**Tethered crawler for sewer pipe inspection**

**Who and why**
- Drain contractors film main sewers to find cracks, leaks and bad branches before streets are dug up.
- We are a start-up. The first ten crawlers must be with paying crews within six months. After that we build 60 a year.

**What it must do**
- Drive in pipes from 300 mm bore, at 15 m/min or more.
- Hold the lens within a tenth of the bore from the pipe's centre, from 300 to 600 mm bore. Height is changed from the surface during a run, within 20 s end to end.
- Show a whole pipe joint in one sweep of 15 s or less, and look at least 100° away from straight ahead into branches. The picture stays upright.
- Let the crew change lamps in the van, using bulbs sold everywhere.

**What it connects to**
- The crews' drum: 200 m of 8 mm tether with an aramid braid, 70 g/m, to be dragged along a wet pipe.
- Supply through the tether: 110 V DC, 400 W.

**Getting in and out**
- It is lowered on its own tether into chambers 1,000 mm across, through 600 mm cover openings. Allow 1,000 N for snatches.
- If it fails, it is winched home by the tether with up to 2,200 N.
- Two people lift it: 40 kg at most.

**Environment**
- Sewage, grit and knocks. IP68, to 34 m of water, 0 to 50 °C.

**Money**
- Parts and assembly: 12,000 euros a unit at most.
- Tooling: 10,000 euros in all at most.

# The design

### What a 300 mm pipe leaves
The tyres must fit the bore with play. I choose 150 mm wheels, 268 mm over the tyres, with sloped outer shoulders. Seen from the front they stay inside a 290 mm circle.

On those shoulders the pipe's centre lies 13 mm above the axles in a 300 mm bore, and 203 mm above them in a 600 mm bore. The lens therefore needs about 190 mm of travel, less the permitted error.

Dragging the tether straight takes 200 m × 0.07 kg/m × 9.81 × 0.5 = 69 N. Bends and silt add to that.

### Four choices that shape it

| Question | Chosen | Alternative, and why it loses |
|---|---|---|
| Drive | One motor a side, geared to both axles | Four motors: each needs 175 mm from its axle, so two pairs leave 15 mm of the 365 mm wheelbase and no room for a lift drive |
| Height | Parallelogram | A single arm tilts the camera as it rises. A slide needs 190 mm plus its guide, and there are only 208 mm from belly to crown |
| View | Endless roll, then swivel | Pan and tilt must move two axes together to follow a joint; roll follows it with one |
| Chassis tub | Brass | Aluminium: about 1.15 litres weigh 3.1 kg instead of 9.8 kg, and grip goes with the weight |

Roll costs me a slip ring and a third small axis that turns the picture upright.

### Weight as traction
At 30 kg and a friction of 0.5 the wheels grip with 147 N, twice the straight drag. Each 60 W motor runs through an 81:1 gearhead and a 2:1 bevel pair to the rear axle. Seven idlers carry the drive to the front axle in a greased side case. A chain would need tensioning.

If one front wheel takes a side's whole 15 N m peak, its 22-tooth gear sees 15 / 0.0165 = 909 N. With a form factor of 0.33 that is 909 / (8 × 1.5 × 0.33) = 230 MPa, where case-hardened steel bears about 430.

### Raising the lens without tilting it
Arms 180 mm long swing from level to upright, so the camera axis moves from 21 to 201 mm above the axles. The nose is low so that the camera can sink in front of it.

A worm turns a bronze sector on the arms' shaft. Its lead angle is 4.8°, so it holds without a brake while friction stays above about 0.08; greased and shaken, that is to be tested. A knock that drives the camera up or back slides the worm into disc springs, which spare the teeth. One from above finds no such give, so the teeth's load must be worked out.

### What each axis needs and gets

| Axis | Needs | Rated / peak | Speed |
|---|---|---|---|
| Wheels, each side | 5.5 N m at the limit of grip (147 / 2 × 0.075) | 7 / 15 N m | 42 rpm |
| Lift | 16 N m (8.1 kg × 9.81 × 0.18 m, plus the arms) | 25 / 40 N m | 90° in 15.5 s |
| Roll | seal friction and the head's unbalance, to be measured | 2 / 4 N m | 30°/s |
| Swivel | seal friction and the head's unbalance, to be measured | 0.8 / 1.5 N m | 30°/s |
| Picture levelling | 0.008 N m, if the zoom camera's 85 g lay 10 mm off its axis | 0.05 / 0.15 N m | 60°/s |

Slip clutches guard the roll and swivel gears. Angles are therefore sensed behind the clutches.

### Keeping 34 m of water out
The housings are filled with dry air at 0.5 to 1 bar. Static joints have O-rings. Moving ones have twin-lip seals on hardened, ground tracks.

At depth, (3.4 − 0.5) bar on the 55 mm roll seal pushes the fork back with 690 N. The seam is only 0.3 mm wide, so the circlip behind the roll bearings is picked by thickness to take up the play.

The lamps are 10 W G4 halogen bulbs under glass domes. One screw frees each holder.

### Lowering it and hauling it home
The plug must not carry the pull. A wedge clamp grips the aramid braid, and a wire rope and folding bail lead the force to the chassis. The bail's foot stands 85 mm behind the front axle, close to the estimated centre of mass with the camera down, so the crawler should hang level.

Level, it can't pass a 600 mm opening, and tipping it through by hand risks hands and a fall. A steel eye on the roof's tail therefore takes a second line, hooked in from the street with a pole. It stands 30 mm to one side, clear of bail and plug, about 287 mm behind the centre of mass and 80 mm above it. Hung there, nose down, the crawler leans 16° one way and 6° the other. From the camera's top to the rear tyres it then takes 753 × sin 16° + 80 × cos 16° + 75 = 360 mm, and over the wheels, whose outer edges have a radius of 56 mm, 268 + (365 + 2 × 56) × sin 6° = 318 mm: 480 mm across the corners. Even a 1,000 N snatch straight sideways puts only 1,000 × 13 / (2 × 6 × 8.78) = 123 MPa of tension and 57 MPa of shear on each of the eye's two M4 screws, together 158 MPa against the 210 at which plain 304 yields.

For a tow the cranked link lies on the roof. At its elbow, 2,200 N × 38 mm / 901 mm³ plus 11 MPa of tension gives 104 MPa. The 6 mm foot pin is worse: 1,144 N × 3.7 mm / 20.8 mm³ = 204 MPa, and stainless 304 yields at 210. All three bail pins are therefore of 17-4PH stainless, aged to a yield of 1,000 MPa: 1,000 / 204 = 4.9 times the stress.

### Sixty a year with one mould
The tooling limit rules out die castings. Metal pieces come from bar and plate, and the tyre has the only mould. To save set-ups, the four axles are identical, and arms, links and cheeks each serve left and right. Gearmotors, bevel gears, bearings, converter, slip ring and zoom camera are bought.

| Pieces | Material | Process and what it asks |
|---|---|---|
| Tub | Brass C360, nickel plated | Milled; rounded inner corners |
| Hood, side covers, camera base, fork, head | Aluminium 6061-T6, anodised | Milled or turned from solid |
| Arms, links, bail link and straps, tail eye | Stainless 304 | Laser-cut flat, 8 or 3 mm, the eye 12 mm; bores finished after, and the eye's feet drilled |
| Axles, lift shaft, roll spindle, trunnions | Stainless 420 | Turned; seal tracks hardened and ground |
| Train gears | 16MnCr5 | Hobbed, plain discs |
| Worm and sector | 16MnCr5, phosphor bronze | Worm ground; sector throated, its teeth hobbed with a cutter of the worm's own size |
| Lamp holders, hubs | Brass C360 | Milled, turned |
| Tyres | NBR | Moulded onto the rims |
| Levelling gears' guard | PA12 | Powder printed, 1 mm walls |

### Wires past four moving joints
The tether plugs in at the tail. Inside the hood, an isolated converter makes 24 V. A 6 mm cable leaves the right flank, is clipped to the right arm and enters the camera's rear. From there a twelve-way slip ring passes the roll joint, and a hollow upper trunnion leads into the head, where a coil of spare lead lets the zoom camera turn. The tether's earth core is bonded to hood, tub and rear plate.

### Building and opening it
1. Axles, gear trains and side covers go onto the tub, then the wheel motors and worm unit.
2. The hood is built upside down with sector, shaft, boards and socket, then closed.
3. Tail eye, bail foot and arms follow. Head, fork and roll joint are built up as one camera and pinned on.
4. Wheels, clamp and plug come last, then dry air and a test under water.

For service, the top fitting, the links' lower screws and the hood's 14 screws come out. The hood then lifts 150 mm on its leads, with the camera still attached.

### Verdicts

| Target | Verdict |
|---|---|
| 300 mm bore | Met for tyres (within 290 mm) and the towed bail's knee (28 mm under the crown); how clamp and slack tether lie over the plug and past the tail eye is to be tested |
| 15 m/min | To be tested: 20 m/min on the full tread, but in a 300 mm bore the tyres roll on their shoulders at about 57 mm radius, which gives barely 15; if that proves too slow, the gearheads need a ratio below 81:1 |
| Lens near the centre | Met looking ahead: 8 mm off at 300 mm bore, 2 mm at 600 mm. Missed looking sideways in small pipes, as the window then stands 53 mm off the camera's axis. I know no cheap cure, so I ask the buyer: may side views break the tenth below 530 mm bore (53 / 0.1)? |
| Height change in 20 s | Met: 15.5 s |
| Joint sweep, side view | Side view met: 120° each way. Sweep to be tested: 360 / 30 = 12 s, if seals and unbalance leave the roll its speed |
| Upright picture | Missed in long rolls, from the middle of the travel after half a turn: levelling reaches 180° each way, then must turn back, which takes 6 s. A joint sweep stays within that: the controller starts each slanting one at one end of the travel and runs the next one back, as 2 × 180° holds a whole turn. Rolling to that end before the first sweep takes 180 / 30 = 6 s. Straight side views turn over at crown and invert faster than levelling can (180 / 60 = 3 s): there the zoom camera flips its picture electronically instead; views over 60° from ahead outrun it there too (30 / cos 60° = 60°/s), so the roll must slow, and the sweep's time be worked out and tested. Longer rolls need a slip ring for the zoom camera, or the buyer's leave for the 6 s |
| Lamp change | Met: a G4 bulb behind one screw; but drawing the holder out lets the dry air escape, so the crew must refill it |
| Dragging 200 m | To be tested; 147 N of grip against 69 N |
| 110 V, 400 W | Not shown: 24 V × 15 A = 360 W needs a converter of 360 / 400 = 90% efficiency even before the tether's loss. At 400 / 110 = 3.6 A that is 3.6² = 13 W for each ohm of its loop, so the buyer must give its resistance and the peak load must be limited to what is left. The drop is to be tested, as the converter needs at least 80 V |
| 1,000 mm chamber | Met: about 915 mm long with the plug in and the camera down; the slack tether behind it may brush the wall |
| 600 mm opening | To be tested; hung from the tail eye it takes 480 mm across the corners. Level it doesn't fit, so the crew must hook the second line in and out with the crawler on its tether below the cover; I ask the buyer whether they may |
| 1,000 N lowering | To be tested; the pull lies behind both M4 screws of the bail's foot, so the rear one bears 1,124 N / 8.78 mm² = 128 MPa |
| 2,200 N tow | To be tested; the link's elbow would yield at 210 / 104 = 2 times its stress, the foot pin at 4.9 times, but the rope's M5 stud at only 210 / (2,200 / 14.2) = 1.4 times, so it needs a stronger steel |
| 40 kg | Met: 30 kg specified; a sum of the pieces gives nearer 34 |
| Grit, knocks, IP68, 34 m, 0 to 50 °C | To be tested |
| First ten in six months | To be tested; bought drives and a single mould keep the lead time short, but certifying the explosion protection may take longer than that; delivery times, and the hours for 60 a year, are to be worked out |
| Unit and tooling cost | Not costed, which must be done before release; bar stock, shared pieces, bought drives and the single mould serve it, but explosion protection comes on top |

Still open:
- The wheels have no brake. Shorted motors slow them but don't lock them, so I ask the buyer on what slopes it must stand.
- The wheel drivers bear their 6 A peak only for seconds, so a time limit must be set from their heat.
- Brass against aluminium relies on intact anodising and jointing compound, as the earth lead joins the two; how a scratch corrodes in sewage is to be tested.
### Gas: not ready for the sewer
Explosion protection is missed, so the sewer must be ventilated and tested for gas. Nobody can test all 200 m of pipe, so the crawler must be protected and certified for explosive atmospheres; whether the dry air's overpressure can serve, whether halogen bulbs sold everywhere may stay, and the cost in money and months, are to be worked out.

The model that follows has no explosion protection yet. That holds up its release, and so do the buyer's answers on side views and the other questions above.

design.py (build123d, millimetres) builds the pieces and their assembly, and ends with product, the parts list, where each made piece names the folder of its shop programs. Its other words: bodies: what moves as one, the first standing still; joins: how the copies of a body hold; joints: a tree, each at 0 in the pose drawn; loops: pins that close a linkage; couples: gears, screws, belts and cables; rolls: how it runs on the floor; cables: drawn only; order: each copy with the way it comes from, and how far; show: about six seconds of the product at work; along: threaded on before the wire is fixed; yearly: how many are made in a year; spec: the ratings, loads, sizes and flows of such a product; drives: what moves each axis; tools: tool points with their payload. Part 1 of 5:

FILE: design.py
"""Tethered sewer inspection crawler: four-wheel tractor, parallelogram lift, roll-and-swivel zoom camera."""

import math
from functools import cache

from build123d import *


# ---------------------------------------------------------------- standards
PITCH = {1.6: 0.35, 2: 0.4, 2.5: 0.45, 3: 0.5, 4: 0.7, 5: 0.8, 6: 1, 8: 1.25, 10: 1.5}  # ISO 261 coarse
CLEARANCE = {1.6: 1.8, 2: 2.4, 2.5: 2.9, 3: 3.4, 4: 4.5, 5: 5.5, 6: 6.6, 8: 9}  # ISO 273 medium
CAP_HEAD = {1.6: 3, 2: 3.8, 2.5: 4.5, 3: 5.5, 4: 7, 5: 8.5, 6: 10, 8: 13}  # ISO 4762
COUNTERBORE = {1.6: 3.5, 2: 4.4, 2.5: 5, 3: 6.5, 4: 7.6, 5: 10}
SINK = 2.24  # ISO 10642 head, in thread diameters
GROOVE = {1.5: (2, 1.15), 2: (2.6, 1.5)}  # O-ring cord: width and depth of its groove
BEARINGS = {"3000": (10, 26, 12), "7001": (12, 28, 8), "6002": (15, 32, 9), "6801": (12, 21, 5), "6805": (25, 37, 7), "6810": (50, 65, 7), "6900": (10, 22, 6)}
KEY, KEYWAY, KEY_LENGTH, KEY_DEPTH, HUB_KEY_DEPTH = 5, 5.02, 10, 3, 2.3  # DIN 6885 A
PRESSURE_ANGLE = 20
BOARD_T = 1.6
DOWEL_TIGHT, DOWEL_FREE = 3.98, 4.03  # for ISO 2338 pins of 4 mm
LEDGE_DOWEL_TIGHT, LEDGE_DOWEL_FREE = 5.98, 6.03  # and for those of 6 mm
BUSH_GRIP, BUSH_PLAY = 0.03, 0.05  # a sintered bush is sold over size for an H7 seat; once in, a mandrel sizes its bore
GRIND_STOCK = 0.1

# ---------------------------------------------------------------- tractor: origin amid the front axle, the front is -y
WHEEL_D, WHEELBASE, OVERHANG = 150, 365, 33
AXLE_Z = WHEEL_D / 2
NOSE_Y, TAIL_Y = -OVERHANG, WHEELBASE + OVERHANG
TUB_X, DECK, ROOF = 46, 27, 73
BELLY, APPROACH = -45, 20  # underside and its end chamfers
ROOM_X, ROOM_FRONT, ROOM_REAR, ROOM_R = 34, 19, WHEELBASE + 25.5, 7.5
LEDGE, FLOOR, WELL_REAR, WAIST_X, WAIST_Y = -26, -41, 318, 18, (110, 188)  # the worm housing stands on the ledges beside the waist
WEB_X, WEB_FRONT = 8, WHEELBASE - 14  # carries the rear axles' inner bearings, between the bevel gears' grease sumps
SUMP_Y = (WEB_FRONT + 2, TAIL_Y - APPROACH - 3)  # the sumps end where 5 of wall is left to the belly's rear chamfer
SEAL_LAND = 2.5  # from a room's wall to the middle of its O-ring groove
HOOD_SCREW_X, NOSE_SCREW_Y, ROOF_SCREW_Y = 41.2, (-26, 33), (102, 185, 265, 330, 391)
HOOD_DOWELS = ((HOOD_SCREW_X, 68), (-HOOD_SCREW_X, 285))
NOSE_TOP, STEP_TOP, RAMP_Y, BROW_Y, BROW, NOSE_EDGE, ROOF_X = 34, 43, (40, 55), 85, 8, 3, 42
FLANK_X, FLANK_Y, PAD_X, PAD_Y = 60, (170, 340), 52.8, 133
CEILING, EAR_Z, HOOD_ROOM = 64, 56, (100, 384)
FITTING_X, FITTING_Y, FITTING_T, FITTING_BAR = (10, 44), (62, 205), 5, 6
FITTING_WINDOWS = ((67, 90), (102, 132), (144, 192))
FITTING_SCREWS = ((27, 96), (27, 138), (27, 198.5))
VALVE_AT = (27, 234)
LIFT_PLUG_AT, LIFT_PLUG_SEAT_D, ELBOW = (230, 42), 25, (23, 24)  # the lift cable leaves the right flank by an elbow plug of that height and reach
PLATE_X, PLATE_Z, PORT_Z, PLUG_RISE, PLUG_SEAT = 32, (28, 68), 43, 24, 15  # rear plate; PLUG_SEAT: along the plug's axis
PLATE_SCREWS = [(x, z) for x in (-24, 24) for z in (36, 60)]
PORT_AT, PORT_D = (3, 46), 25  # in the hood's tail, for the socket's leads and the rear plate's earth lug

# wheel drives: gearmotor, 2:1 bevel pair on the rear axle, spur train to the front axle
MODULE, AXLE_TEETH, IDLER_TEETH, IDLERS, GEAR_WIDTH, BACKLASH = 1.5, 22, 32, 7, 8, 0.08
IDLER_Y = [WHEELBASE / 2 + (k - (IDLERS - 1) / 2) * MODULE * IDLER_TEETH for k in range(IDLERS)]
IDLER_Z = -math.sqrt((MODULE * (AXLE_TEETH + IDLER_TEETH) / 2) ** 2 - IDLER_Y[0] ** 2)
TRAIN = [(0, 0, AXLE_TEETH), *((y, IDLER_Z, IDLER_TEETH) for y in IDLER_Y), (WHEELBASE, 0, AXLE_TEETH)]
COVER_T, GEAR_ROOM, GEAR_GAP, NOTCH_R, BOSS_X, BOSS_D = 14, 9.3, 1, 9, 63, 34
COVER_CORNER = 0.5  # the top corners' radius, for the hand
GEAR_X = TUB_X + (GEAR_ROOM - GEAR_WIDTH) / 2
PIN_D, BUSH_D, PIN_DEPTH, PIN_RECESS = 8, 12, 10.5, (8.5, 1)
AXLE_D, AXLE_FLATS, FLATS_X = 15, 12, 88
AXLE_TRACK_D, AXLE_TRACK_X = 14.9, 55.5  # under size, so that the bearing passes over the seal's track
INNER_BEARING_X, OUTER_BEARING_X, BEVEL_SEAT_D, BEVEL_BACK = 1.5, 33, 14, 31.5
AXLE_JOURNAL_D, AXLE_SEAT_D = 9.98, 32.02  # sliding fits: the 6900 is pressed only into the tub and the 6002 only onto the axle, so no press load passes the balls
KEY_X = (BEVEL_BACK - 5.5, GEAR_X + 3.5)
AXLE_SEAL = (15, 26, 6)
AXLES = [(0, 0), (WHEELBASE, 0)]
CLIP_X, CLIP_GROOVE = OUTER_BEARING_X + BEARINGS["6002"][2], (33.7, 1.3)  # DIN 472 32 x 1.2
PIN_HOLE, AXLE_GEAR_BORE, AXLE_THREAD = PIN_D - 0.02, AXLE_D + 0.02, (8, 16)
BEVEL_TEETH, BEVEL_FACE = (15, 30), 8
MOTOR_X, MOTOR_Y, BRACKET_T, BRACKET_FOOT, BRACKET_TOP = 16.5, WHEELBASE - 42, 8, 16, 18
BRACKET_SCREWS = [(x, MOTOR_Y + BRACKET_T + 5) for x in (-29.5, 0, 29.5)]
NOTCH_FLOOR, BRACKET_NOTCHES = BRACKET_T + 10, (LEDGE_DOWEL_FREE, 6.5)  # both dowels stop the bracket lengthwise, the first also sideways
BRACKET_DOWELS = [(x, MOTOR_Y + NOTCH_FLOOR + 3) for x in (20, -20)]
PINION_SHIM = (8.1, 14, 1)  # DIN 988; sets the pinion's mounting distance
MOTOR_PCD, MOTOR_PILOT = 26, 21  # face of a 32 mm planetary gearhead
PINION_KEY = ((2, 14), (2.8, 0, 16.5))  # DIN 6885 A: its sizes, and its place in the gearhead's shaft

# wheels
HUB_FLANGE_X, WHEEL_X, WHEEL_WIDTH = 89, 96, 38
HUB_X, HUB_NOSE_D, HUB_CONE_X = BOSS_X + 0.3, 18.5, (73, 78)  # the nose covers the axle and shields the seal's lip
HUB_NECK_D, HUB_FLANGE_D, HUB_PILOT_D, HUB_END, HUB_PCD = 30, 70, 36, 102, 54
AXLE_END = HUB_END + 0.1  # the wheel screw tightens on the axle, not on the brass hub
RIM_D, RIM_WEB, RIM_RECESS_D = 102, 9, 70
TREAD_GROOVES, SCALLOPS, SCALLOP_R = (7, 13), 12, 12
SHOULDER = (17, 19)  # width and fall; the tyres stay within a circle of 290, for pipes from DN 300

# lift: a parallelogram whose arms rise from level (0) to upright (90)
ARM, LIFT_ANGLE, LIFT_TOP = 180, 75, 90
SHAFT_AT, LINK_AT = (149, 47), (121, 21)
REACH = (-ARM * math.cos(math.radians(LIFT_ANGLE)), ARM * math.sin(math.radians(LIFT_ANGLE)))
ARM_X, LINK_X, ARM_T, ARM_W, ARM_HUB_D, LINK_W = 54, 64, 8, 25, 32, 20
SHAFT_D, SHAFT_SQUARE, SHAFT_BUSH, SHAFT_BUSH_FLANGE, SHAFT_SEAL, SHAFT_SEAL_SEAT = 16, 12, (16, 20, 12), (24, 2), (16, 26, 5), 7.3
PIVOT_D, PIVOT_BUSH_D, SHAFT_THREAD, LINK_SCREW = 10, 12, (6, 12), ARM - 18
LIFT_CABLE_D, CABLE_CLIPS = 6, ((65, 0), (120, 20))  # two clips hold the cable on the right arm: their places along it, and their turn to the rear
CABLE_CLIP_D, CABLE_CLIP_WIDTH, CABLE_CLIP_REACH, CABLE_CLIP_T = 9.4, 9, 10.5, 1  # DIN 3016-1, rubber-lined
SECTOR_TEETH, SECTOR_R, SECTOR_WIDTH, SECTOR_HALF, SECTOR_HUB_D, SECTOR_HUB_END = 48, 38, 14, 69, 30, 21
SECTOR_KEY_LENGTH, SECTOR_KEY_X, SECTOR_SCREW_X, SECTOR_SCREW_ANGLE, DOG_HOLE = 25, 7.5, 14, 60, (3.6, 2.5)  # the set screw's dog centres the sector over the worm
SECTOR_HEEL = (33.4, 75)  # radius and angle; it meets the hood's ceiling 0.6 degrees past each end of the lift
WORM_D, WORM_LENGTH, WORM_LEAD, WORM_PLAY = 18, 28, math.pi * MODULE, 0.15
WORM_Z = SHAFT_AT[1] - (MODULE * SECTOR_TEETH + WORM_D) / 2
WORM_BEARINGS = ("7001", "3000")  # angular contact: one row in front for the springs' push, two behind for that and the camera's weight
WORM_BEARING_Y, WORM_PIN_Y, WORM_PIN_D = (-32.5, 25), -39.5, 3  # from the worm's middle
WORM_SPRINGS, WORM_SPRING, WORM_GIVE = 4, (14.2, 27.9, 1.5, 2.05), 2.5  # DIN 2093 A 28, fitted 0.1 lower than free: a knock on the camera pushes the worm forward into them
WORM_SHIM = (20.1, 27.9, 1)  # DIN 988; picked in steps of 0.1 to lie flush with the housing's face while 650 N press on it
WORM_FLOOR, WORM_SPRING_Y = -16, WORM_BEARING_Y[0] - WORM_SPRINGS * WORM_SPRING[3]
WORM_NOSE_Y, WORM_END = WORM_SPRING_Y - WORM_SHIM[2], WORM_BEARING_Y[1] + BEARINGS[WORM_BEARINGS[1]][2]
WORM_BOX_X, WORM_BOX_Y, WORM_BOX_TOP, WORM_WINDOW, WORM_FOOT_X = 19, (WORM_NOSE_Y, WORM_END + 2.5), 16, 25.5, 29
WORM_SEATS = (28.02, 26.02)  # G6: both outer rings slide
WORM_BOX_DOWELS = [(24, -10), (-24, 10)]
WORM_BOX_SCREWS = [(x, y) for x in (-24.5, 24.5) for y in (-27, 27)]
LIFT_PLATE_T, LIFT_PLATE_SCREWS = 5, [(x, z) for x in (-15, 15) for z in (-12.5, 12.5)]
SWITCH, SWITCH_SCREW_X = (20, 8, 8), -11  # from its sensing face
SWITCHES = [(-SECTOR_WIDTH / 2 - 1, SHAFT_AT[0] + y) for y in (-24, 24)]  # they see the sector's side 5 degrees before each end; the encoder counts the rest

# boards in the hood
DRIVE_BOARD, DRIVE_BOARD_Y = (62, 118), 260
DRIVE_BOARD_HOLES = [(x, y) for x in (-26.5, 26.5) for y in (-54, 54)]
GAP_PAD = (40, 20, CEILING - EAR_Z)  # behind the wheel bridges and the chopper; it takes their heat to the roof
CONVERTER, CONVERTER_Y = (58, 37, 13), 353
CONVERTER_HOLES = [(x, y) for x in (-23.5, 23.5) for y in (-13, 13)]
INLET_BOARD, INLET_GAP = (60, 44), 5

# earth points: each lug lies on a spot face that is masked from the coat
HOOD_EARTHS = ((20, 379), (-20, 379), (0, 326))  # for the tether's core, the rear plate's lead and the tub's lead
TUB_EARTH, PLATE_EARTH = (0, 368), (9.5, 52.5)
EARTH_SEAT, EARTH_THREAD = (7, 0.2), (3, 6.2)
EARTH_LUG, EARTH_LUG_T, EARTH_TEETH, EARTH_BARREL, BENT_LUG = 13, 0.8, 0.3, 3.2, (5, 10)  # the ring's thickness counts its teeth; BENT_LUG: the barrel's offset and height

# the boards' keyed sockets: x, y and height of the mouth; in one housing
INLET_SOCKETS = {"tether": (-2, 22, 4.5), "converter": (-10, -22, 4.5)}
DRIVE_SOCKETS = {"supply": (0, 52, 11), "left motor": (-25.5, 22, 11), "right motor": (25.5, 22, 11), "lift motor": (-26.5, -6, 7), "camera": (26.5, -5, 7), "tether": (26.5, -23, 7),
                 "front switch": (27, -38, 6), "rear switch": (20, -38, 6), "left encoder": (-14, -54, 6), "right encoder": (14, -54, 6)}
CAMERA_SOCKETS = {"tractor": (17.5, 5, 6), "roll motor": (-17.5, 4, 6), "slip ring": (0, -17.5, 6)}
FORK_SOCKETS = {"supply": (-15, 25, 2.2), "lamp supply": (-3, 25, 2.2), "swivel motor": (8.5, 25, 2.2), "pressure lamp": (18, 25, 2.2), "feed": (-7, -16, 1.5), "lamp feed": (7, -16, 1.5)}
HEAD_SOCKETS = {"feed": (-13, 17, 4.3), "lamp feed": (-4, 17, 4.3), "left lamp": (24, -7, 4.3), "right lamp": (-24, -7, 4.3), "levelling motor": (12, -16.5, 4.2), "zoom": (-8, 2, 1.5)}

# tether: lowering bail, clamp and plug
BAIL_FOOT = (BROW_Y, ROOF + 5)  # over the centre of mass while the camera is down
LUG_FRONT, LUG_SEAT, LUG_SCREWS = 57, STEP_TOP + 17, [(0, y) for y in (65, 79)]
BAIL_T, STRAP_T, BAIL_PIN_D, BAIL_HOLE_D, BAIL_EYE_D, BAIL_EYE_R = 8, 3, 6, 6.2, 7, 8  # the eyes of link and rope are wide, so that grit can't bind them
BAIL_X = BAIL_T / 2 + 0.2
BAIL_ELBOW, BAIL_DEPTH, BAIL_LIMB, BAIL_LIMB_ANGLE = (180, 10), 26, 56, 43  # the link lies along the roof to its elbow, where a tow bends it most, and rises from there
BAIL_STRAP, BAIL_STRAP_ANGLE, STRAP_TIP_R = 112, 133, 6.5  # the straps swing freely; in a pipe they trail behind the knee, in line with the pull
BAIL_CLIP = (5, 11, 0.7)  # DIN 6799: groove, outside, thickness
REST_X, REST_Y, REST_T, REST_FLOOR = (-16, 42), (214, 254), 7, 2
REST_SCREWS = [(x, y) for x in (-10.5, 10.5) for y in (222, 246)]
TAIL_EYE_AT, TAIL_EYE_HALF, TAIL_EYE_R, TAIL_EYE_BORE, TAIL_EYE_W, TAIL_EYE_FOOT = (30, 372), 25, 14, 16, 12, 5  # beside the bail and the plug, and clear of the hood's screws
TAIL_EYE_SCREWS = [(TAIL_EYE_AT[0], TAIL_EYE_AT[1] + y) for y in (-19, 19)]
CLAMP_AT, CLAMP_ANGLE, CLAMP_D, CLAMP_LENGTH, TETHER_D = (195, 266), 125, 38, 52, 8
ROPE_D, EYE_LENGTH, STUD_LENGTH, STUD_THREAD, SWAGE = 3, 20, 12, 10, 10
PLUG_LENGTH, SLEEVE_R, SLEEVE_BEND = 90, 48, 52

# ---------------------------------------------------------------- camera: origin on the roll axis, at the fork's seam
CAMERA_D, SEAM_Y = 118, -58
CAMERA_R = CAMERA_D / 2
CAMERA_Z = AXLE_Z + LINK_AT[1] + REACH[1]
LINK_PIVOT, ARM_PIVOT = [(y + REACH[0] - SEAM_Y, z - LINK_AT[1]) for y, z in (LINK_AT, SHAFT_AT)]
BAND_Y, BAND_BORE, BAND_JOINT, BAND_SCREW_Y, BAND_SCREW_ANGLE = (4, 34), 108, 18, (11, 28), (40, 0)
BAND_HOLE, BAND_SLOT, BAND_SLOT_DEPTH = (24, -20), (23, -8), 2  # place and angle of the spanner hole and of the drain slot
BASE_END, BASE_BORE, BASE_BORE_END, FLAT_X, FLAT_Y = 140, 88, 85, 43, 90
HATCH_Z, HATCH_Y, HATCH_X, HATCH_R, HATCH_ROOM = 46, (92, 138), 37, 63, (48, 32)
HATCH_MID, HATCH_TOP = sum(HATCH_Y) / 2, 61.5  # a flat runs along its crown
HATCH_FLOOR, HATCH_CEILING, PASSAGE_X, PASSAGE_Z, PASSAGE_END = -20, 55, 22, (-20, 41.5), 104
HATCH_SCREWS = [(x, HATCH_MID + y) for x in (-31.5, 31.5) for y in (-16, 16)]
KNOB_Y, CONNECTOR_AT = 68, (-13, 27)
CHEEK_T, CHEEK_SCREWS = 10, ((107, -30), (131, -30), (120, 17))

# roll joint
SPINDLE_FLANGE_D, SPINDLE_FLANGE_Y, SPINDLE_END, SPINDLE_SEAT_D = 100, -17.3, 54.5, 25
SPINDLE_STEP_D, SPINDLE_STEP_Y = 96, -9.5  # the O-ring lies on a step, and so passes clear of the fork's screw holes
ROLL_SEAL, ROLL_BEARING_Y, HOUSING_END = (55, 63, 5), (6, 23), 35
ROLL_MODULE, ROLL_TEETH, ROLL_GEAR_Y, ROLL_GEAR_WIDTH = 1, (17, 42), 36.5, 8
ROLL_GEAR_BORE, ROLL_SHAFT_D, SPINDLE_BORE = SPINDLE_SEAT_D + 0.04, 6, 12
SPINDLE_AIR_WAY, PLATE_AIR_WAY = (0, -8.75), (0, -25)  # let the fill valve's air past the slip ring, to fork and head
ROLL_MOTOR_Z = ROLL_MODULE * sum(ROLL_TEETH) / 2
ROLL_PLATE_Y, ROLL_PLATE_T, POST_R, POST_ANGLES, BOARD_GAP = 56, 3, 38.5, (30, 150, 270), 5
ROLL_BUSH, ROLL_KEY = (ROLL_SHAFT_D, 10, 10), ((2, 6), (1.8, 0, 18.5))  # the bush takes the pinion's side load off the gearhead
SMALL_MOTOR_PCD, SMALL_MOTOR_PILOT = 17, 10  # face of a 22 mm planetary gearhead
SLIP_RING_PCD, CAMERA_BOARD_D = 24, 86

# fork
FORK_TIP, FORK_GAP, FORK_WALL, FORK_FILLET, SWIVEL_Y, SEAM_GAP = -194, 32, -64, 7.5, -140, 0.3
FORK_SCREW_Y, FORK_SCREW_ANGLES = -6.5, (55, 125, 235, 305)
PRONG_Z, NOSE_SLOPE, UPPER_TIP, LOWER_TIP = 39, 38, (22, 47), (31, 50)  # tips: half width and angle of the chamfers
UPPER_COVER_Y, LOWER_COVER_END, KEEL = (-178, -46), -24, (31, -58)
COVER_SCREW_X, UPPER_SCREW_Y, LOWER_SCREW_Y = 36.5, (-141, -68), (-141, -45)
COVER_ROOM_X, COVER_ROOM_FRONT, PRONG_BOSS_D = 24, -164, 44
ROOT_D, ROOT_Y = 70, -59
FACET_X, FACET_ANGLE, FACET_LEDGE, CAP_ALONG, CAP_D = 38, 42, -25, 14.5, 25
LED_X, TEST_PORT_X = 10, 26
PIN_SEAT, PIN_SEAT_Z = (2, 1.5), (22, 12)  # blind holes over the drying port and the test port, which locate their service adapters
TRUNNION_D, TRUNNION_PCD, TRUNNION_FOOT, TRUNNION_SEAL, TRUNNION_ANGLES = 25, 15, 29, (25, 32, 4), (270, 30, 150)
TRUNNION_JOURNAL_D = 24.98  # slides into the bearing, which is pressed only into the fork
TRUNNION_TRACK_D = 24.9  # under size, so that the seal's track passes through the bearing
TRUNNION_BEARING_Z = FORK_GAP + 1 + TRUNNION_SEAL[2]
PRONG_BOSS_Z = TRUNNION_BEARING_Z + BEARINGS["6805"][2]
BELT_PITCH, PULLEY_TEETH, PULLEY_Z, PULLEY_WIDTH, PULLEY_BORE = 3, (16, 40), 45.7, 6, 22  # HTD 3M
PULLEY_R = [teeth * BELT_PITCH / math.pi / 2 - 0.38 for teeth in PULLEY_TEETH]
SWIVEL_MOTOR_Y, SWIVEL_PLATE_T, SWIVEL_PLATE_SCREW_X = -46, 2.5, 17
WIRE_SLOT, WIRE_SLOT_Y, WIRE_SLOT_DEPTH, SWIVEL_MAGNET = (42, 8.5), -57, 12, (23.05, 32, 3)
FORK_BOARD, FORK_BOARD_Y, FORK_BOARD_HOLES = (46, 50), -92.5, [(x, y) for x in (-19, 19) for y in (-15.5, 13)]
SWIVEL_RANGE, STOP_R, STOP_DEPTH, WIRE_BORE = 120, 31.5, 3, 7

# head: origin on the swivel axis
HEAD_X, HEAD_Z, HEAD_FRONT, HEAD_BACK, HEAD_CORNER, HEAD_EDGE = 52, 31.5, -57, 28, 12, 2.5
CROWN_X, EAVES_Z = 26, 27.8  # the top falls away toward the sides
BACK_END, BACK_X, BACK_SCREWS = 46, 33, [(x, z) for x in (-47, 47) for z in (-22, 22)]
BACK_RELIEF = 3.5
HEAD_ROOM, HEAD_ROOM_Y, MODULE_ROOM_D, MODULE_ROOM_Y = (80, 48), -20, 45, -43.5
NICHE_X, NICHE_Y, NICHE_TOP = 29, -23, 15.8
LAMP_AT, DOME_D, HOLDER_Z, HOLDER_SCREW, LAMP_WIRE = (40.5, -41), 20, (-29.5, -7.5, 6.5), (38, -23), (36.5, -12.5)
VENT_NOTCH_END, VENT_NOTCH_WIDTH, VENT_NOTCH_Z = (49, -30), 11, 26  # each lamp's vent opens to the side
LAMP_WIRE_D = 4.5  # passes a two-way JST SH plug
BEZEL_D, BEZEL_T, BEZEL_PCD, WINDOW_D, WINDOW_T, APERTURE_D = 56, 4, 50.5, 40, 3, 30
LEVEL_MODULE, LEVEL_TEETH, LEVEL_PLATE_Y, LEVEL_PLATE_T, LEVEL_GEAR_Y, LEVEL_GEAR_WIDTH = 0.8, (20, 50), 12, 6, 18.5, 3
LEVEL_MOTOR_X = LEVEL_MODULE * sum(LEVEL_TEETH) / 2
N20_LENGTHS, N20_SHAFT, N20_POCKET_D, N20_WALL = (9, 15, 9), (3, 10), 17, 1.5  # gearbox, motor and encoder as sold; it is sunk into the plate, so that its short shaft passes through the pinion
LEVEL_PLATE_BACK = LEVEL_PLATE_Y + LEVEL_PLATE_T
LEVEL_MOTOR_Y = LEVEL_PLATE_BACK - N20_WALL
FEED_NOTCH = (11, 19, 4.5)  # in the plate's top edge: its two sides and its depth; one at each side leads a feed past the gear's guard
GUARD_GAP, GUARD_WALL, GUARD_EAR, GUARD_SCREWS = 0.7, 1, (7, 2), ((-26.5, 0), (22.5, 14.5))
LEVEL_PLATE_SCREWS = [(x, z) for x in (-30, 30) for z in (-20.5, 20.5)]
ZOOM_BACK, ZOOM_PCD, ZOOM_ACCESS_D, ZOOM_BORE, ZOOM_MAGNET = 5, 29, 4.8, 8, (12.05, 22, 3)  # the bore passes a six-way JST SH plug
HEAD_BOARD, HEAD_BOARD_Y = (56, 42), 36.5
HEAD_BOARD_HOLES = [(x, z) for x in (-24, 24) for z in (-17, 17)]

TOP = (Align.CENTER, Align.CENTER, Align.MAX)
BOTTOM = (Align.CENTER, Align.CENTER, Align.MIN)


# ================================================================ sketch and feature helpers
def polar(r, angle):
    return (r * math.cos(math.radians(angle)), r * math.sin(math.radians(angle)))


def ring_of(pcd, angles):
    return [polar(pcd / 2, angle) for angle in angles]


def facing(axis, at):
    """The plane at that coordinate whose normal is "+x", "-x", "+y", "-y", "+z" or "-z", with its x along y (on x) or along x."""
    normal = Vector(*(float(axis[0] + "1") * (axis[1] == name) for name in "xyz"))
    return Plane(origin=[at * (axis[1] == name) for name in "xyz"], x_dir=(0, 1, 0) if axis[1] == "x" else (1, 0, 0), z_dir=normal)


def on(axis, at, points):
    """Places on a face with that normal; points are the two other coordinates, in the order x, y, z."""
    plane, k = facing(axis, at), "xyz".index(axis[1])
    return [Plane(origin=(*p[:k], at, *p[k:]), x_dir=plane.x_dir, z_dir=plane.z_dir).location for p in points]


def radial(r, y, angles):
    """Places on a tube about y, looking outward; the angle runs from +x to +z."""
    return [Plane(origin=(polar(r, a)[0], y, polar(r, a)[1]), x_dir=(0, 1, 0), z_dir=(polar(1, a)[0], 0, polar(1, a)[1])).location for a in angles]


def outline(points, plane=Plane.XY):
    """A polygon; a third number at a corner is its radius, or, if negative, its chamfer."""
    with BuildSketch(plane) as sketch:
        Polygon(*[p[:2] for p in points], align=None)
        for x, y, size in (p for p in points if len(p) > 2):
            corner = sketch.vertices().sort_by_distance((x, y, 0))[0]
            fillet(corner, size) if size > 0 else chamfer(corner, -size)
    return sketch.sketch


def mirrored(half):
    """The corners of an outline that is symmetric about x = 0, from those on its +x side."""
    return [*half, *[(-p[0], *p[1:]) for p in reversed(half)]]


def oblong(x, y, r, plane=Plane.XY):
    """A rectangle between two x and two y, with round corners."""
    return outline([(a, b, r) if r else (a, b) for a, b in ((x[0], y[0]), (x[1], y[0]), (x[1], y[1]), (x[0], y[1]))], plane)


def grown(sketch, by):
    """The sketch's outer outline, moved outward."""
    return Face(sketch.face().outer_wire().offset_2d(by))


def turned(profile, axis="Z"):
    """Revolves a half section of (radius, height) corners."""
    plane = {"Z": Plane.XZ, "Y": Plane.XY}[axis]
    revolve(outline(profile, plane), getattr(Axis, axis))


def tube(bore, d, z0, z1, edge=0):
    """Half section of a plain ring."""
    return [(r / 2, z, -edge) if edge else (r / 2, z) for r, z in ((bore, z0), (d, z0), (d, z1), (bore, z1))]


def drilled(d, depth):
    Cylinder(d / 2, depth, align=TOP, mode=Mode.SUBTRACT)


def tapped(size, depth, pitch=None):
    """A blind thread, drilled on for the tap's lead."""
    pitch = pitch or PITCH[size]
    drilled(size, depth)
    drilled(round(size - pitch + 0.001, 1), depth + 1.5 * pitch + 0.1)


def reamed(d, depth):
    """A blind dowel hole, drilled on for the reamer's lead."""
    drilled(d, depth)
    drilled(round(d - 0.2, 1), depth + 0.6)


def lead_in(d):
    """Half a millimetre off the mouth of a seat."""
    Cone(d / 2 - 0.5, d / 2 + 0.5, 1, align=TOP, mode=Mode.SUBTRACT)


def earth_point():
    drilled(*EARTH_SEAT)
    tapped(*EARTH_THREAD)


def key_seat(d, z, length):
    """For a parallel key, on the +x side of a shaft along z."""
    with BuildSketch(Plane(origin=(d / 2 - KEY_DEPTH, 0, z), x_dir=(0, 0, 1), z_dir=(1, 0, 0))) as seat:
        SlotOverall(length + 0.2, KEY)
    extrude(seat.sketch, KEY, mode=Mode.SUBTRACT)


def keyway(width, to, length):
    """Through a hub along z, on its +x side."""
    Box(to, width, 2 * length, align=(Align.MIN, Align.CENTER, Align.CENTER), mode=Mode.SUBTRACT)


def outer_seat(bearing):
    """The housing bore for an outer ring, M7."""
    return BEARINGS[bearing][1] - 0.01


def counterbored(size, seat, depth):
    drilled(COUNTERBORE[size], seat)
    drilled(CLEARANCE[size], depth)


def countersunk(size, depth, deeper=0):
    drilled(CLEARANCE[size], depth)
    Cone(size / 2, SINK * size / 2 + deeper, (SINK - 1) * size / 2 + deeper, align=TOP, mode=Mode.SUBTRACT)


def seal_groove(path, cord, way):
    """The groove of an O-ring along a sketch's outline, cut in that direction."""
    width, depth = GROOVE[cord]
    extrude(grown(path, width / 2) - grown(path, -width / 2), depth, dir=way, mode=Mode.SUBTRACT)


def ring_groove(bore, cord):
    """The face groove of a round O-ring, at the current places."""
    width, depth = GROOVE[cord]
    middle = (bore + cord) / 2
    add(Solid.make_cylinder(middle + width / 2, depth, Plane.XY.offset(-depth)) - Solid.make_cylinder(middle - width / 2, depth, Plane.XY.offset(-depth)), mode=Mode.SUBTRACT)


def flank(module, teeth, backlash):
    """One side of an involute tooth from root to tip: radius, and angle from the tooth's middle."""
    r, alpha = module * teeth / 2, math.radians(PRESSURE_ANGLE)
    base, root, tip = r * math.cos(alpha), r - 1.25 * module, r + module
    involute = lambda a: math.tan(a) - a
    half = lambda at: math.degrees((math.pi * module / 2 - backlash) / (2 * r) + involute(alpha) - involute(math.acos(min(base / at, 1))))
    start = max(base, root + 0.35 * module)
    return [(root, half(start) + math.degrees(0.2 * module / root)), *[(at, half(at)) for at in (start + (tip - start) * k / 4 for k in range(5))]]


def gear_outline(module, teeth, backlash=BACKLASH, plane=Plane.XY):
    """Involute teeth all round, the first on +x."""
    side, step = flank(module, teeth, backlash), 360 / teeth
    (root, root_half), (tip, tip_half) = side[0], side[-1]
    with BuildLine() as tooth:
        for way in (-1, 1):
            Line(*[polar(r, way * half) for r, half in side[:2]])
            Spline(*[polar(r, way * half) for r, half in side[1:]])
        ThreePointArc(polar(tip, -tip_half), (tip, 0), polar(tip, tip_half))
        ThreePointArc(polar(root, root_half), polar(root, step / 2), polar(root, step - root_half))
    face = Face(Wire([edge.rotate(Axis.Z, k * step) for k in range(teeth) for edge in tooth.edges()]))
    return plane * (face if face.normal_at().Z > 0 else -face)


def notch(k, side):
    """The point between gears k and k + 1 of a train, above (1) or below (-1), round which the cover's seal bends."""
    (y0, z0, t0), (y1, z1, t1) = TRAIN[k], TRAIN[k + 1]
    a, b = (MODULE * (t / 2 + 1) + GEAR_GAP + NOTCH_R for t in (t0, t1))
    d = math.hypot(y1 - y0, z1 - z0)
    y, z = polar(a, math.degrees(math.atan2(z1 - z0, y1 - y0) + side * math.acos((a * a + d * d - b * b) / (2 * a * d))))
    return (y0 + y, z0 + z)


COVER_SCREWS = [(-27.5, 0), (WHEELBASE + 27.5, 0), *(notch(k, side) for k in (0, 1, 3, 5, 7) for side in (1, -1))]
COVER_DOWELS = [notch(2, -1), notch(6, 1)]


def gear_room(plane, more=0):
    """Outline of the room round one side's gear train."""
    def touch(k, n, side):
        (y, z, teeth), (ny, nz) = TRAIN[k], notch(n, side)
        return Vector(y, z) + Vector(ny - y, nz - z).normalized() * (MODULE * (teeth / 2 + 1) + GEAR_GAP + more)

    with BuildSketch(plane) as sketch:
        with BuildLine():
            for side in (1, -1):
                for k in range(len(TRAIN) - 1):
                    RadiusArc(touch(k, k, side), touch(k + 1, k, side), -side * (NOTCH_R - more))
                    if k:
                        RadiusArc(touch(k, k - 1, side), touch(k, k, side), side * (MODULE * (IDLER_TEETH / 2 + 1) + GEAR_GAP + more))
            end = MODULE * (AXLE_TEETH / 2 + 1) + GEAR_GAP + more
            ThreePointArc(touch(0, 0, 1), (-end, 0), touch(0, 0, -1))
            ThreePointArc(touch(IDLERS + 1, IDLERS, 1), (WHEELBASE + end, 0), touch(IDLERS + 1, IDLERS, -1))
        make_face()
    return sketch.sketch


def side_view(top, plane, *top_corner):
    return outline([(NOSE_Y, top, *top_corner), (NOSE_Y, BELLY + APPROACH, 8), (NOSE_Y + APPROACH, BELLY, 8), (TAIL_Y - APPROACH, BELLY, 8), (TAIL_Y, BELLY + APPROACH, 8), (TAIL_Y, top, *top_corner)], plane)


def deck_seal():
    return oblong((-ROOM_X - SEAL_LAND, ROOM_X + SEAL_LAND), (ROOM_FRONT - SEAL_LAND, ROOM_REAR + SEAL_LAND), ROOM_R + SEAL_LAND, Plane.XY.offset(DECK))


def both_sides(points):
    return [(s * x, y) for x, y in points for s in (1, -1)]


def moved(point, by):
    return (point[0] + by[0], point[1] + by[1])


def shifted(points, x=0, y=0):
    return [(a + x, b + y) for a, b in points]


# ================================================================ tractor
NOSE_SCREWS, ROOF_SCREWS = (both_sides([(HOOD_SCREW_X, y) for y in ys]) for ys in (NOSE_SCREW_Y, ROOF_SCREW_Y))
LEDGE_SCREWS, ROOF_THREADS = BRACKET_SCREWS + shifted(WORM_BOX_SCREWS, y=SHAFT_AT[0]), [*FITTING_SCREWS, *REST_SCREWS, *TAIL_EYE_SCREWS]
LEDGE_DOWELS, IDLER_AT = BRACKET_DOWELS + shifted(WORM_BOX_DOWELS, y=SHAFT_AT[0]), [(y, IDLER_Z) for y in IDLER_Y]
EAR_SCREWS, CEILING_SCREWS = shifted(DRIVE_BOARD_HOLES, y=DRIVE_BOARD_Y), shifted(CONVERTER_HOLES, y=CONVERTER_Y) + shifted(SWITCHES, x=SWITCH_SCREW_X)
MOTOR_AXES = both_sides([(MOTOR_X, 0)])
MOTOR_SCREWS = both_sides(shifted(ring_of(MOTOR_PCD, (45, 135, 225, 315)), x=MOTOR_X))


@cache
def make_tub():
    """Milled from brass: its weight gives the wheels their grip."""
    with BuildPart() as tub:
        extrude(side_view(DECK, Plane.YZ), TUB_X, both=True)
        room = [(ROOM_X, ROOM_FRONT, ROOM_R), (ROOM_X, ROOM_REAR, ROOM_R), (WEB_X, ROOM_REAR, ROOM_R), (WEB_X, WEB_FRONT, 2)]
        extrude(outline(mirrored(room), Plane.XY.offset(LEDGE)), DECK - LEDGE, mode=Mode.SUBTRACT)
        well = [(ROOM_X, ROOM_FRONT, 9.5), (ROOM_X, WAIST_Y[0], 9.5), *[(WAIST_X, y, 2) for y in WAIST_Y], (ROOM_X, WAIST_Y[1], 9.5), (ROOM_X, WELL_REAR, 9.5)]
        extrude(outline(mirrored(well), Plane.XY.offset(FLOOR)), LEDGE - FLOOR, mode=Mode.SUBTRACT)
        for s in (1, -1):
            extrude(oblong((s * WEB_X, s * ROOM_X), SUMP_Y, 9.5, Plane.XY.offset(FLOOR)), LEDGE - FLOOR, dir=(0, 0, 1), mode=Mode.SUBTRACT)
        seal_groove(deck_seal(), 2, (0, 0, -1))
        with Locations(on("+z", DECK, NOSE_SCREWS + ROOF_SCREWS)):
            tapped(4, 9)
        with Locations(on("+z", DECK, HOOD_DOWELS)):
            reamed(DOWEL_TIGHT, 6)
        with Locations(on("+z", DECK, [TUB_EARTH])):
            earth_point()
        with Locations(on("+z", LEDGE, LEDGE_SCREWS)):
            tapped(4, 9.5)
        with Locations(on("+z", LEDGE, LEDGE_DOWELS)):
            reamed(LEDGE_DOWEL_TIGHT, 6)
        for axis, x in (("+x", TUB_X), ("-x", -TUB_X)):
            with Locations(on(axis, x, AXLES)):
                drilled(AXLE_SEAT_D, TUB_X - OUTER_BEARING_X + 0.5)
                drilled(26, TUB_X - WEB_X)
                drilled(outer_seat("6900"), TUB_X - INNER_BEARING_X)
                drilled(19, TUB_X)
                lead_in(BEARINGS["6002"][1])
                with Locations((0, 0, CLIP_X + CLIP_GROOVE[1] - TUB_X)):
                    drilled(*CLIP_GROOVE)
                with Locations((0, 0, WEB_X - TUB_X)):
                    lead_in(BEARINGS["6900"][1])
            with Locations(on(axis, x, IDLER_AT)):
                reamed(PIN_HOLE, PIN_DEPTH - 0.6)
            with Locations(on(axis, x, COVER_SCREWS)):
                tapped(4, 7.6)
            with Locations(on(axis, x, COVER_DOWELS)):
                reamed(DOWEL_TIGHT, 6)
    return tub.part


def side_cover():
    """Holds the grease round the left gear train, the axle seals and the levelling link's pivot."""
    top = DECK - 0.2
    with BuildPart() as cover:
        extrude(side_view(top, Plane.YZ.offset(TUB_X), COVER_CORNER), COVER_T)
        with BuildSketch(Plane.YZ.offset(TUB_X + COVER_T)):
            with Locations(AXLES):
                Circle(BOSS_D / 2)
            with Locations(LINK_AT):
                Circle(8.5)
            with Locations((0, top)):
                Rectangle(1000, 50, align=(Align.CENTER, Align.MIN), mode=Mode.SUBTRACT)
        extrude(amount=BOSS_X - TUB_X - COVER_T)
        extrude(gear_room(Plane.YZ.offset(TUB_X)), GEAR_ROOM, mode=Mode.SUBTRACT)
        seal_groove(gear_room(Plane.YZ.offset(TUB_X), SEAL_LAND), 2, (1, 0, 0))
        with Locations(on("+x", BOSS_X, AXLES)):
            drilled(AXLE_SEAL[1], AXLE_SEAL[2])
            drilled(20, COVER_T)
            lead_in(AXLE_SEAL[1])
        with Locations(on("+x", BOSS_X, [LINK_AT])):
            drilled(8, BOSS_X - TUB_X)  # M8
        with Locations(on("+x", TUB_X + COVER_T, COVER_SCREWS)):
            counterbored(4, 4.4, COVER_T)
        with Locations(on("-x", TUB_X, COVER_DOWELS)):
            reamed(DOWEL_FREE, 7)
        with Locations(on("-x", TUB_X + GEAR_ROOM, IDLER_AT)):
            drilled(*PIN_RECESS)
    return cover.part


@cache
def make_left_side_cover():
    return side_cover()


@cache
def make_right_side_cover():
    with BuildPart() as cover:
        add(mirror(make_left_side_cover(), Plane.YZ, mode=Mode.PRIVATE))
    return cover.part


HOOD_SECTION = [(FLANK_X, DECK), (FLANK_X, DECK + 2), (51, ROOF - 5), (ROOF_X, ROOF)]
HOOD_SIDE = [(NOSE_Y, DECK), (NOSE_Y, NOSE_TOP - NOSE_EDGE), (NOSE_Y + NOSE_EDGE, NOSE_TOP), (RAMP_Y[0], NOSE_TOP, 10), (RAMP_Y[1], STEP_TOP), (BROW_Y, STEP_TOP), (BROW_Y, ROOF - BROW), (BROW_Y + BROW, ROOF), (TAIL_Y, ROOF), (TAIL_Y, DECK)]
ROOF_SCREW_SEAT = DECK + 38


@cache
def make_hood():
    """The chamfered top cover: low at the nose, where the camera sinks, and the housing of lift shaft and boards behind it."""
    with BuildPart() as hood:
        plan = [(TUB_X, NOSE_Y, 4), (TUB_X, PAD_Y - 8, 10), (PAD_X, PAD_Y, 3), (PAD_X, FLANK_Y[0] - 2, 10), (FLANK_X, FLANK_Y[0] + 8, 3), (FLANK_X, FLANK_Y[1], 3), (TUB_X, FLANK_Y[1] + 6, 10), (TUB_X, TAIL_Y, 4)]
        extrude(outline(mirrored(plan), Plane.XY.offset(DECK)), ROOF - DECK)
        extrude(outline(mirrored(HOOD_SECTION), Plane.XZ), 2 * TAIL_Y, both=True, mode=Mode.INTERSECT)
        extrude(outline(HOOD_SIDE, Plane.YZ), 2 * FLANK_X, both=True, mode=Mode.INTERSECT)
        extrude(oblong((-ROOM_X, ROOM_X), HOOD_ROOM, ROOM_R, Plane.XY.offset(DECK)), EAR_Z - DECK, mode=Mode.SUBTRACT)
        ears = [corner for y in sorted({y + DRIVE_BOARD_Y for x, y in DRIVE_BOARD_HOLES}) for corner in ((ROOM_X, y - 5, 6.5), (22.5, y - 5, 4), (22.5, y + 5, 4), (ROOM_X, y + 5, 6.5))]
        extrude(outline(mirrored([(ROOM_X, HOOD_ROOM[0], ROOM_R), *ears, (ROOM_X, HOOD_ROOM[1], ROOM_R)]), Plane.XY.offset(EAR_Z)), CEILING - EAR_Z, mode=Mode.SUBTRACT)
        with Locations(on("-z", EAR_Z, EAR_SCREWS)):
            tapped(3, 7.3)
        with Locations(on("-z", CEILING, CEILING_SCREWS)):
            tapped(3, 6.2)
        with Locations(on("-z", CEILING, HOOD_EARTHS)):
            earth_point()
        with Locations(on("-z", DECK, HOOD_DOWELS)):
            reamed(DOWEL_FREE, 7)
        with Locations(on("+z", NOSE_TOP, NOSE_SCREWS)):
            counterbored(4, 4.4, NOSE_TOP - DECK)
        with Locations(on("+z", ROOF, ROOF_SCREWS)):
            counterbored(4, ROOF - ROOF_SCREW_SEAT, ROOF - DECK)
        with Locations(on("+z", ROOF, ROOF_THREADS)):
            tapped(4, 6.1)
        with Locations(on("+z", STEP_TOP, LUG_SCREWS)):
            tapped(4, 9.2)
        with Locations(on("+z", ROOF, [VALVE_AT])):
            drilled(10, ROOF - CEILING)  # M10 x 1
        with Locations(on("-x", -FLANK_X, [LIFT_PLUG_AT])):
            drilled(LIFT_PLUG_SEAT_D, FLANK_X - PAD_X)
            drilled(12, FLANK_X - ROOM_X)  # M12 x 1.5
        for axis, x in (("+x", PAD_X), ("-x", -PAD_X)):
            with Locations(on(axis, x, [SHAFT_AT])):
                drilled(SHAFT_BUSH[1], PAD_X - ROOM_X)
                drilled(SHAFT_SEAL[1], SHAFT_SEAL_SEAT)
                lead_in(SHAFT_SEAL[1])
                with Locations((0, 0, -SHAFT_SEAL_SEAT)):
                    lead_in(SHAFT_BUSH[1])
        with Locations(on("+y", TAIL_Y, [PORT_AT])):
            drilled(PORT_D, TAIL_Y - HOOD_ROOM[1])
        with Locations(on("+y", TAIL_Y, PLATE_SCREWS)):
            tapped(4, 9.2)
    return hood.part


@cache
def make_top_fitting():
    with BuildPart() as fitting:
        extrude(oblong(FITTING_X, FITTING_Y, 7), FITTING_T)
        for window in FITTING_WINDOWS:
            extrude(oblong((FITTING_X[0] + FITTING_BAR, FITTING_X[1] - FITTING_BAR), window, 2.5), FITTING_T, mode=Mode.SUBTRACT)
        with Locations(on("+z", FITTING_T, FITTING_SCREWS)):
            countersunk(4, FITTING_T)
    return fitting.part


PLUG_FACE = Plane(origin=(0, polar(PLUG_SEAT, PLUG_RISE)[0], PORT_Z + polar(PLUG_SEAT, PLUG_RISE)[1]), x_dir=(1, 0, 0), z_dir=(0, *polar(1, PLUG_RISE)))
PLATE_SEAT, PORT_RING = 4, 28


@cache
def make_rear_plate():
    """A wedge that tilts the tether's socket upward; y = 0 is the hood's tail."""
    with BuildPart() as plate:
        extrude(oblong((-PLATE_X, PLATE_X), PLATE_Z, 5, Plane.XZ), -30)
        split(bisect_by=PLUG_FACE, keep=Keep.BOTTOM)
        with Locations(PLUG_FACE):
            drilled(16, 2 * PLUG_SEAT)  # M16 x 1.5
        with Locations(on("+y", 30, PLATE_SCREWS)):
            counterbored(4, 30 - PLATE_SEAT, 30)
        with Locations(on("-y", 0, [PORT_AT])):
            ring_groove(PORT_RING, 1.5)
        with Locations(on("-y", 0, [PLATE_EARTH])):
            earth_point()
    return plate.part


@cache
def make_motor_bracket():
    """Carries both drive motors, and a bush that takes each bevel pinion's side load off its gearhead; its origin is on their faces, midway between their axes."""
    with BuildPart() as bracket:
        section = [(0, LEDGE), (BRACKET_T + BRACKET_FOOT, LEDGE), (BRACKET_T + BRACKET_FOOT, LEDGE + BRACKET_T), (BRACKET_T, LEDGE + BRACKET_T), (BRACKET_T, BRACKET_TOP), (0, BRACKET_TOP)]
        extrude(outline(section, Plane.YZ), ROOM_X - 0.3, both=True)
        with Locations(on("-y", 0, MOTOR_AXES)):
            drilled(MOTOR_PILOT, 2)
            drilled(BUSH_D, BRACKET_T)
        with Locations(on("+y", BRACKET_T, MOTOR_SCREWS)):
            countersunk(3, BRACKET_T)
        with Locations(on("+z", LEDGE + BRACKET_T, shifted(BRACKET_SCREWS, y=-MOTOR_Y))):
            drilled(CLEARANCE[4], BRACKET_T)
        for (x, y), width in zip(BRACKET_DOWELS, BRACKET_NOTCHES):
            with Locations((x, NOTCH_FLOOR, LEDGE)):
                Box(width, BRACKET_FOOT, BRACKET_T, align=(Align.CENTER, Align.MIN, Align.MIN), mode=Mode.SUBTRACT)
    return bracket.part


AXLE_SHOULDER_X = INNER_BEARING_X + BEARINGS["6900"][2]
AXLE_PROFILE = [(0, INNER_BEARING_X), (AXLE_JOURNAL_D / 2, INNER_BEARING_X, -0.5), (AXLE_JOURNAL_D / 2, AXLE_SHOULDER_X), (6.5, AXLE_SHOULDER_X, -0.3), (6.5, 19), (BEVEL_SEAT_D / 2, 20), (BEVEL_SEAT_D / 2, BEVEL_BACK),
                (9.5, BEVEL_BACK), (9.5, OUTER_BEARING_X), (AXLE_D / 2, OUTER_BEARING_X), (AXLE_D / 2, AXLE_TRACK_X), (AXLE_TRACK_D / 2, AXLE_TRACK_X), (AXLE_TRACK_D / 2, AXLE_END, -0.8), (0, AXLE_END)]


@cache
def make_axle():
    """The same stub axle at all four corners; z is the distance from the tractor's middle."""
    with BuildPart() as axle:
        turned(AXLE_PROFILE)
        for d, z in zip((BEVEL_SEAT_D, AXLE_D), KEY_X):
            key_seat(d, z, KEY_LENGTH)
        with Locations([(s * (AXLE_FLATS - 0.1 + 4) / 2, 0, FLATS_X) for s in (1, -1)]):
            Box(4, AXLE_D, AXLE_END - FLATS_X, align=BOTTOM, mode=Mode.SUBTRACT)
        with Locations((0, 0, AXLE_END)):
            tapped(*AXLE_THREAD)
    return axle.part


@cache
def make_axle_gear():
    with BuildPart() as gear:
        extrude(gear_outline(MODULE, AXLE_TEETH), GEAR_WIDTH)
        Cylinder(AXLE_GEAR_BORE / 2, GEAR_WIDTH, align=BOTTOM, mode=Mode.SUBTRACT)
        keyway(KEYWAY, AXLE_D / 2 + HUB_KEY_DEPTH, GEAR_WIDTH)
    return gear.part


@cache
def make_idler_gear():
    with BuildPart() as gear:
        extrude(gear_outline(MODULE, IDLER_TEETH), GEAR_WIDTH)
        Cylinder(BUSH_D / 2, GEAR_WIDTH, align=BOTTOM, mode=Mode.SUBTRACT)
    return gear.part


HUB_BORE = AXLE_TRACK_D + 0.03
HUB_PROFILE = [(HUB_BORE / 2, HUB_X, -0.5), (HUB_NOSE_D / 2, HUB_X), (HUB_NOSE_D / 2, HUB_CONE_X[0]), (HUB_NECK_D / 2, HUB_CONE_X[1]), (HUB_NECK_D / 2, HUB_FLANGE_X, 3), (HUB_FLANGE_D / 2, HUB_FLANGE_X, -1),
               (HUB_FLANGE_D / 2, WHEEL_X, -0.5), ((HUB_PILOT_D - 0.06) / 2, WHEEL_X), ((HUB_PILOT_D - 0.06) / 2, HUB_END, -0.8), (5.5, HUB_END), (5.5, FLATS_X), (HUB_BORE / 2, FLATS_X)]

HUB_HOLES, HUB_SLOT_X = ring_of(HUB_PCD, (45, 135, 225, 315)), FLATS_X - 0.5


@cache
def make_hub():
    with BuildPart() as hub:
        turned(HUB_PROFILE)
        extrude(oblong((-AXLE_FLATS / 2, AXLE_FLATS / 2), (-8.5, 8.5), 3.5, Plane.XY.offset(HUB_SLOT_X)), HUB_END - HUB_SLOT_X, mode=Mode.SUBTRACT)
        with Locations(on("+z", WHEEL_X, HUB_HOLES)):
            drilled(5, WHEEL_X - HUB_FLANGE_X)  # M5
    return hub.part


RIM_PROFILE = [(HUB_PILOT_D / 2, 0, -0.8), (RIM_D / 2, 0), (RIM_D / 2, WHEEL_WIDTH), (RIM_RECESS_D / 2, WHEEL_WIDTH, -3), (RIM_RECESS_D / 2, RIM_WEB, 1.5), (HUB_PILOT_D / 2, RIM_WEB)]


@cache
def make_rim():
    with BuildPart() as rim:
        turned(RIM_PROFILE)
        with Locations(on("+z", RIM_WEB, HUB_HOLES)):
            drilled(CLEARANCE[5], RIM_WEB)
    return rim.part


@cache
def make_tyre():
    """Ribbed on the tread for flat inverts, sloped and scalloped on the outer shoulder, which runs on a round pipe's wall."""
    r = WHEEL_D / 2
    with BuildPart() as tyre:
        turned([(RIM_D / 2, 0), (r, 0, 5), (r, WHEEL_WIDTH - SHOULDER[0], 14), (r - SHOULDER[1], WHEEL_WIDTH, 9), (RIM_D / 2, WHEEL_WIDTH)])
        with Locations([(0, 0, z) for z in TREAD_GROOVES]):
            Torus(r + 0.2, 1.3, mode=Mode.SUBTRACT)
        with Locations((0, 0, WHEEL_WIDTH - 4)), PolarLocations(r - 2, SCALLOPS, 180 / SCALLOPS):
            Sphere(SCALLOP_R, rotation=(0, 90, 0), mode=Mode.SUBTRACT)
    return tyre.part


# ================================================================ lift
SHAFT_END, SHAFT_GROUND_D = ARM_X + ARM_T - 0.3, SHAFT_D - 0.04
SHAFT_PROFILE = [(0, -SHAFT_END), (SHAFT_GROUND_D / 2, -SHAFT_END, -0.8), (SHAFT_GROUND_D / 2, SHAFT_END, -0.8), (0, SHAFT_END)]
SECTOR_TURN = 180 - LIFT_TOP / 2  # from the arms to the sector's middle


def sector_screw(r):
    """The set screw's place on shaft or sector, at that radius and looking outward."""
    return Rot(0, 0, SECTOR_SCREW_ANGLE) * on("+x", r, [(0, SECTOR_SCREW_X)])[0]


@cache
def make_lift_shaft():
    """Its x points to the sector's middle."""
    with BuildPart() as shaft:
        turned(SHAFT_PROFILE)
        for s in (1, -1):
            with BuildSketch(Plane.XY.offset(s * ARM_X)):
                Circle(SHAFT_D)
                Rectangle(SHAFT_SQUARE - 0.03, SHAFT_SQUARE - 0.03, rotation=-SECTOR_TURN, mode=Mode.SUBTRACT)
            extrude(amount=s * ARM_T, mode=Mode.SUBTRACT)
        with Locations(on("+z", SHAFT_END, [(0, 0)]) + on("-z", -SHAFT_END, [(0, 0)])):
            tapped(*SHAFT_THREAD)
        key_seat(SHAFT_D, SECTOR_KEY_X, SECTOR_KEY_LENGTH)
        with Locations(sector_screw(SHAFT_D / 2)):
            drilled(*DOG_HOLE)
    return shaft.part


WORM_TIP, WORM_ROOT = WORM_D / 2 + MODULE, WORM_D / 2 - 1.25 * MODULE
WORM_GAP = WORM_LEAD / 2 + WORM_PLAY - 2.5 * MODULE * math.tan(math.radians(PRESSURE_ANGLE))  # the groove's width at its root
WORM_BORE, WORM_BORE_END, WORM_COLLAR, WORM_SLOT_END = 6.1, -24, (8.25, -20), WORM_PIN_Y + WORM_PIN_D / 2 + WORM_GIVE
WORM_JOURNALS = [(BEARINGS[name][0], y, y + BEARINGS[name][2]) for name, y in zip(WORM_BEARINGS, WORM_BEARING_Y)]
WORM_PROFILE = [(WORM_BORE / 2, WORM_NOSE_Y, -0.5), (5.9, WORM_NOSE_Y, -0.5), (5.9, WORM_BEARING_Y[0]), (6, WORM_BEARING_Y[0]), (6, WORM_BEARING_Y[0] + 8), (WORM_COLLAR[0], WORM_BEARING_Y[0] + 8), WORM_COLLAR,
                (6.75, WORM_COLLAR[1]), (6.75, -WORM_LENGTH / 2), (WORM_TIP, -WORM_LENGTH / 2), (WORM_TIP, WORM_LENGTH / 2), (6.75, WORM_LENGTH / 2), (6.75, WORM_BEARING_Y[1]), (5, WORM_BEARING_Y[1]),
                (5, WORM_END, -0.5), (0, WORM_END), (0, WORM_BORE_END), (WORM_BORE / 2, WORM_BORE_END)]


@cache
def make_worm():
    """One right-handed start; at under 5 degrees of lead it holds the camera without a brake. Its slotted nose slides on the gearhead's cross pin."""
    flare = (WORM_TIP + 0.3 - WORM_ROOT) * math.tan(math.radians(PRESSURE_ANGLE))
    with BuildPart() as groove:
        section = outline([(WORM_ROOT, -WORM_GAP / 2), (WORM_TIP + 0.3, -WORM_GAP / 2 - flare), (WORM_TIP + 0.3, WORM_GAP / 2 + flare), (WORM_ROOT, WORM_GAP / 2)], Plane.XZ)
        sweep(section, Edge.make_helix(WORM_LEAD, WORM_LEAD, WORM_D / 2), is_frenet=True)
    with BuildPart() as worm:
        turned(WORM_PROFILE)
        for k in range(-4, 4):
            with Locations((0, 0, k * WORM_LEAD)):
                add(groove.part, mode=Mode.SUBTRACT, clean=False)
        with Locations((0, 0, WORM_SLOT_END)):
            Box(WORM_D, WORM_PIN_D + 0.2, WORM_SLOT_END - WORM_NOSE_Y, align=TOP, mode=Mode.SUBTRACT)
    return worm.part


SECTOR_PROFILE = [(SHAFT_D / 2, -SECTOR_WIDTH / 2, -0.5), (SECTOR_R, -SECTOR_WIDTH / 2), (SECTOR_R, SECTOR_WIDTH / 2), (SECTOR_HUB_D / 2, SECTOR_WIDTH / 2), (SECTOR_HUB_D / 2, SECTOR_HUB_END, -0.5), (SHAFT_D / 2, SECTOR_HUB_END, -0.5)]
SECTOR_THROAT, SECTOR_GAPS = (SHAFT_AT[1] - WORM_Z, WORM_D / 2 - MODULE), 18  # the throat's distance from the axis, and its radius


def sector_outline():
    """What is left of the wheel: a wedge that blends into the hub, with a heel at each end for a hard stop."""
    heel_r, heel_angle = SECTOR_HEEL
    back = SECTOR_HUB_D / 2 + 0.5
    lean = heel_angle + math.degrees(math.acos(back / heel_r))
    with BuildSketch() as sketch:
        with BuildLine():
            ThreePointArc(polar(back, lean), (-back, 0), polar(back, -lean))
            ThreePointArc(polar(SECTOR_R + 1, SECTOR_HALF), (SECTOR_R + 1, 0), polar(SECTOR_R + 1, -SECTOR_HALF))
            for way in (1, -1):
                Polyline(polar(back, way * lean), polar(heel_r, way * heel_angle), polar(SECTOR_R + 1, way * SECTOR_HALF))
        make_face()
    return sketch.sketch
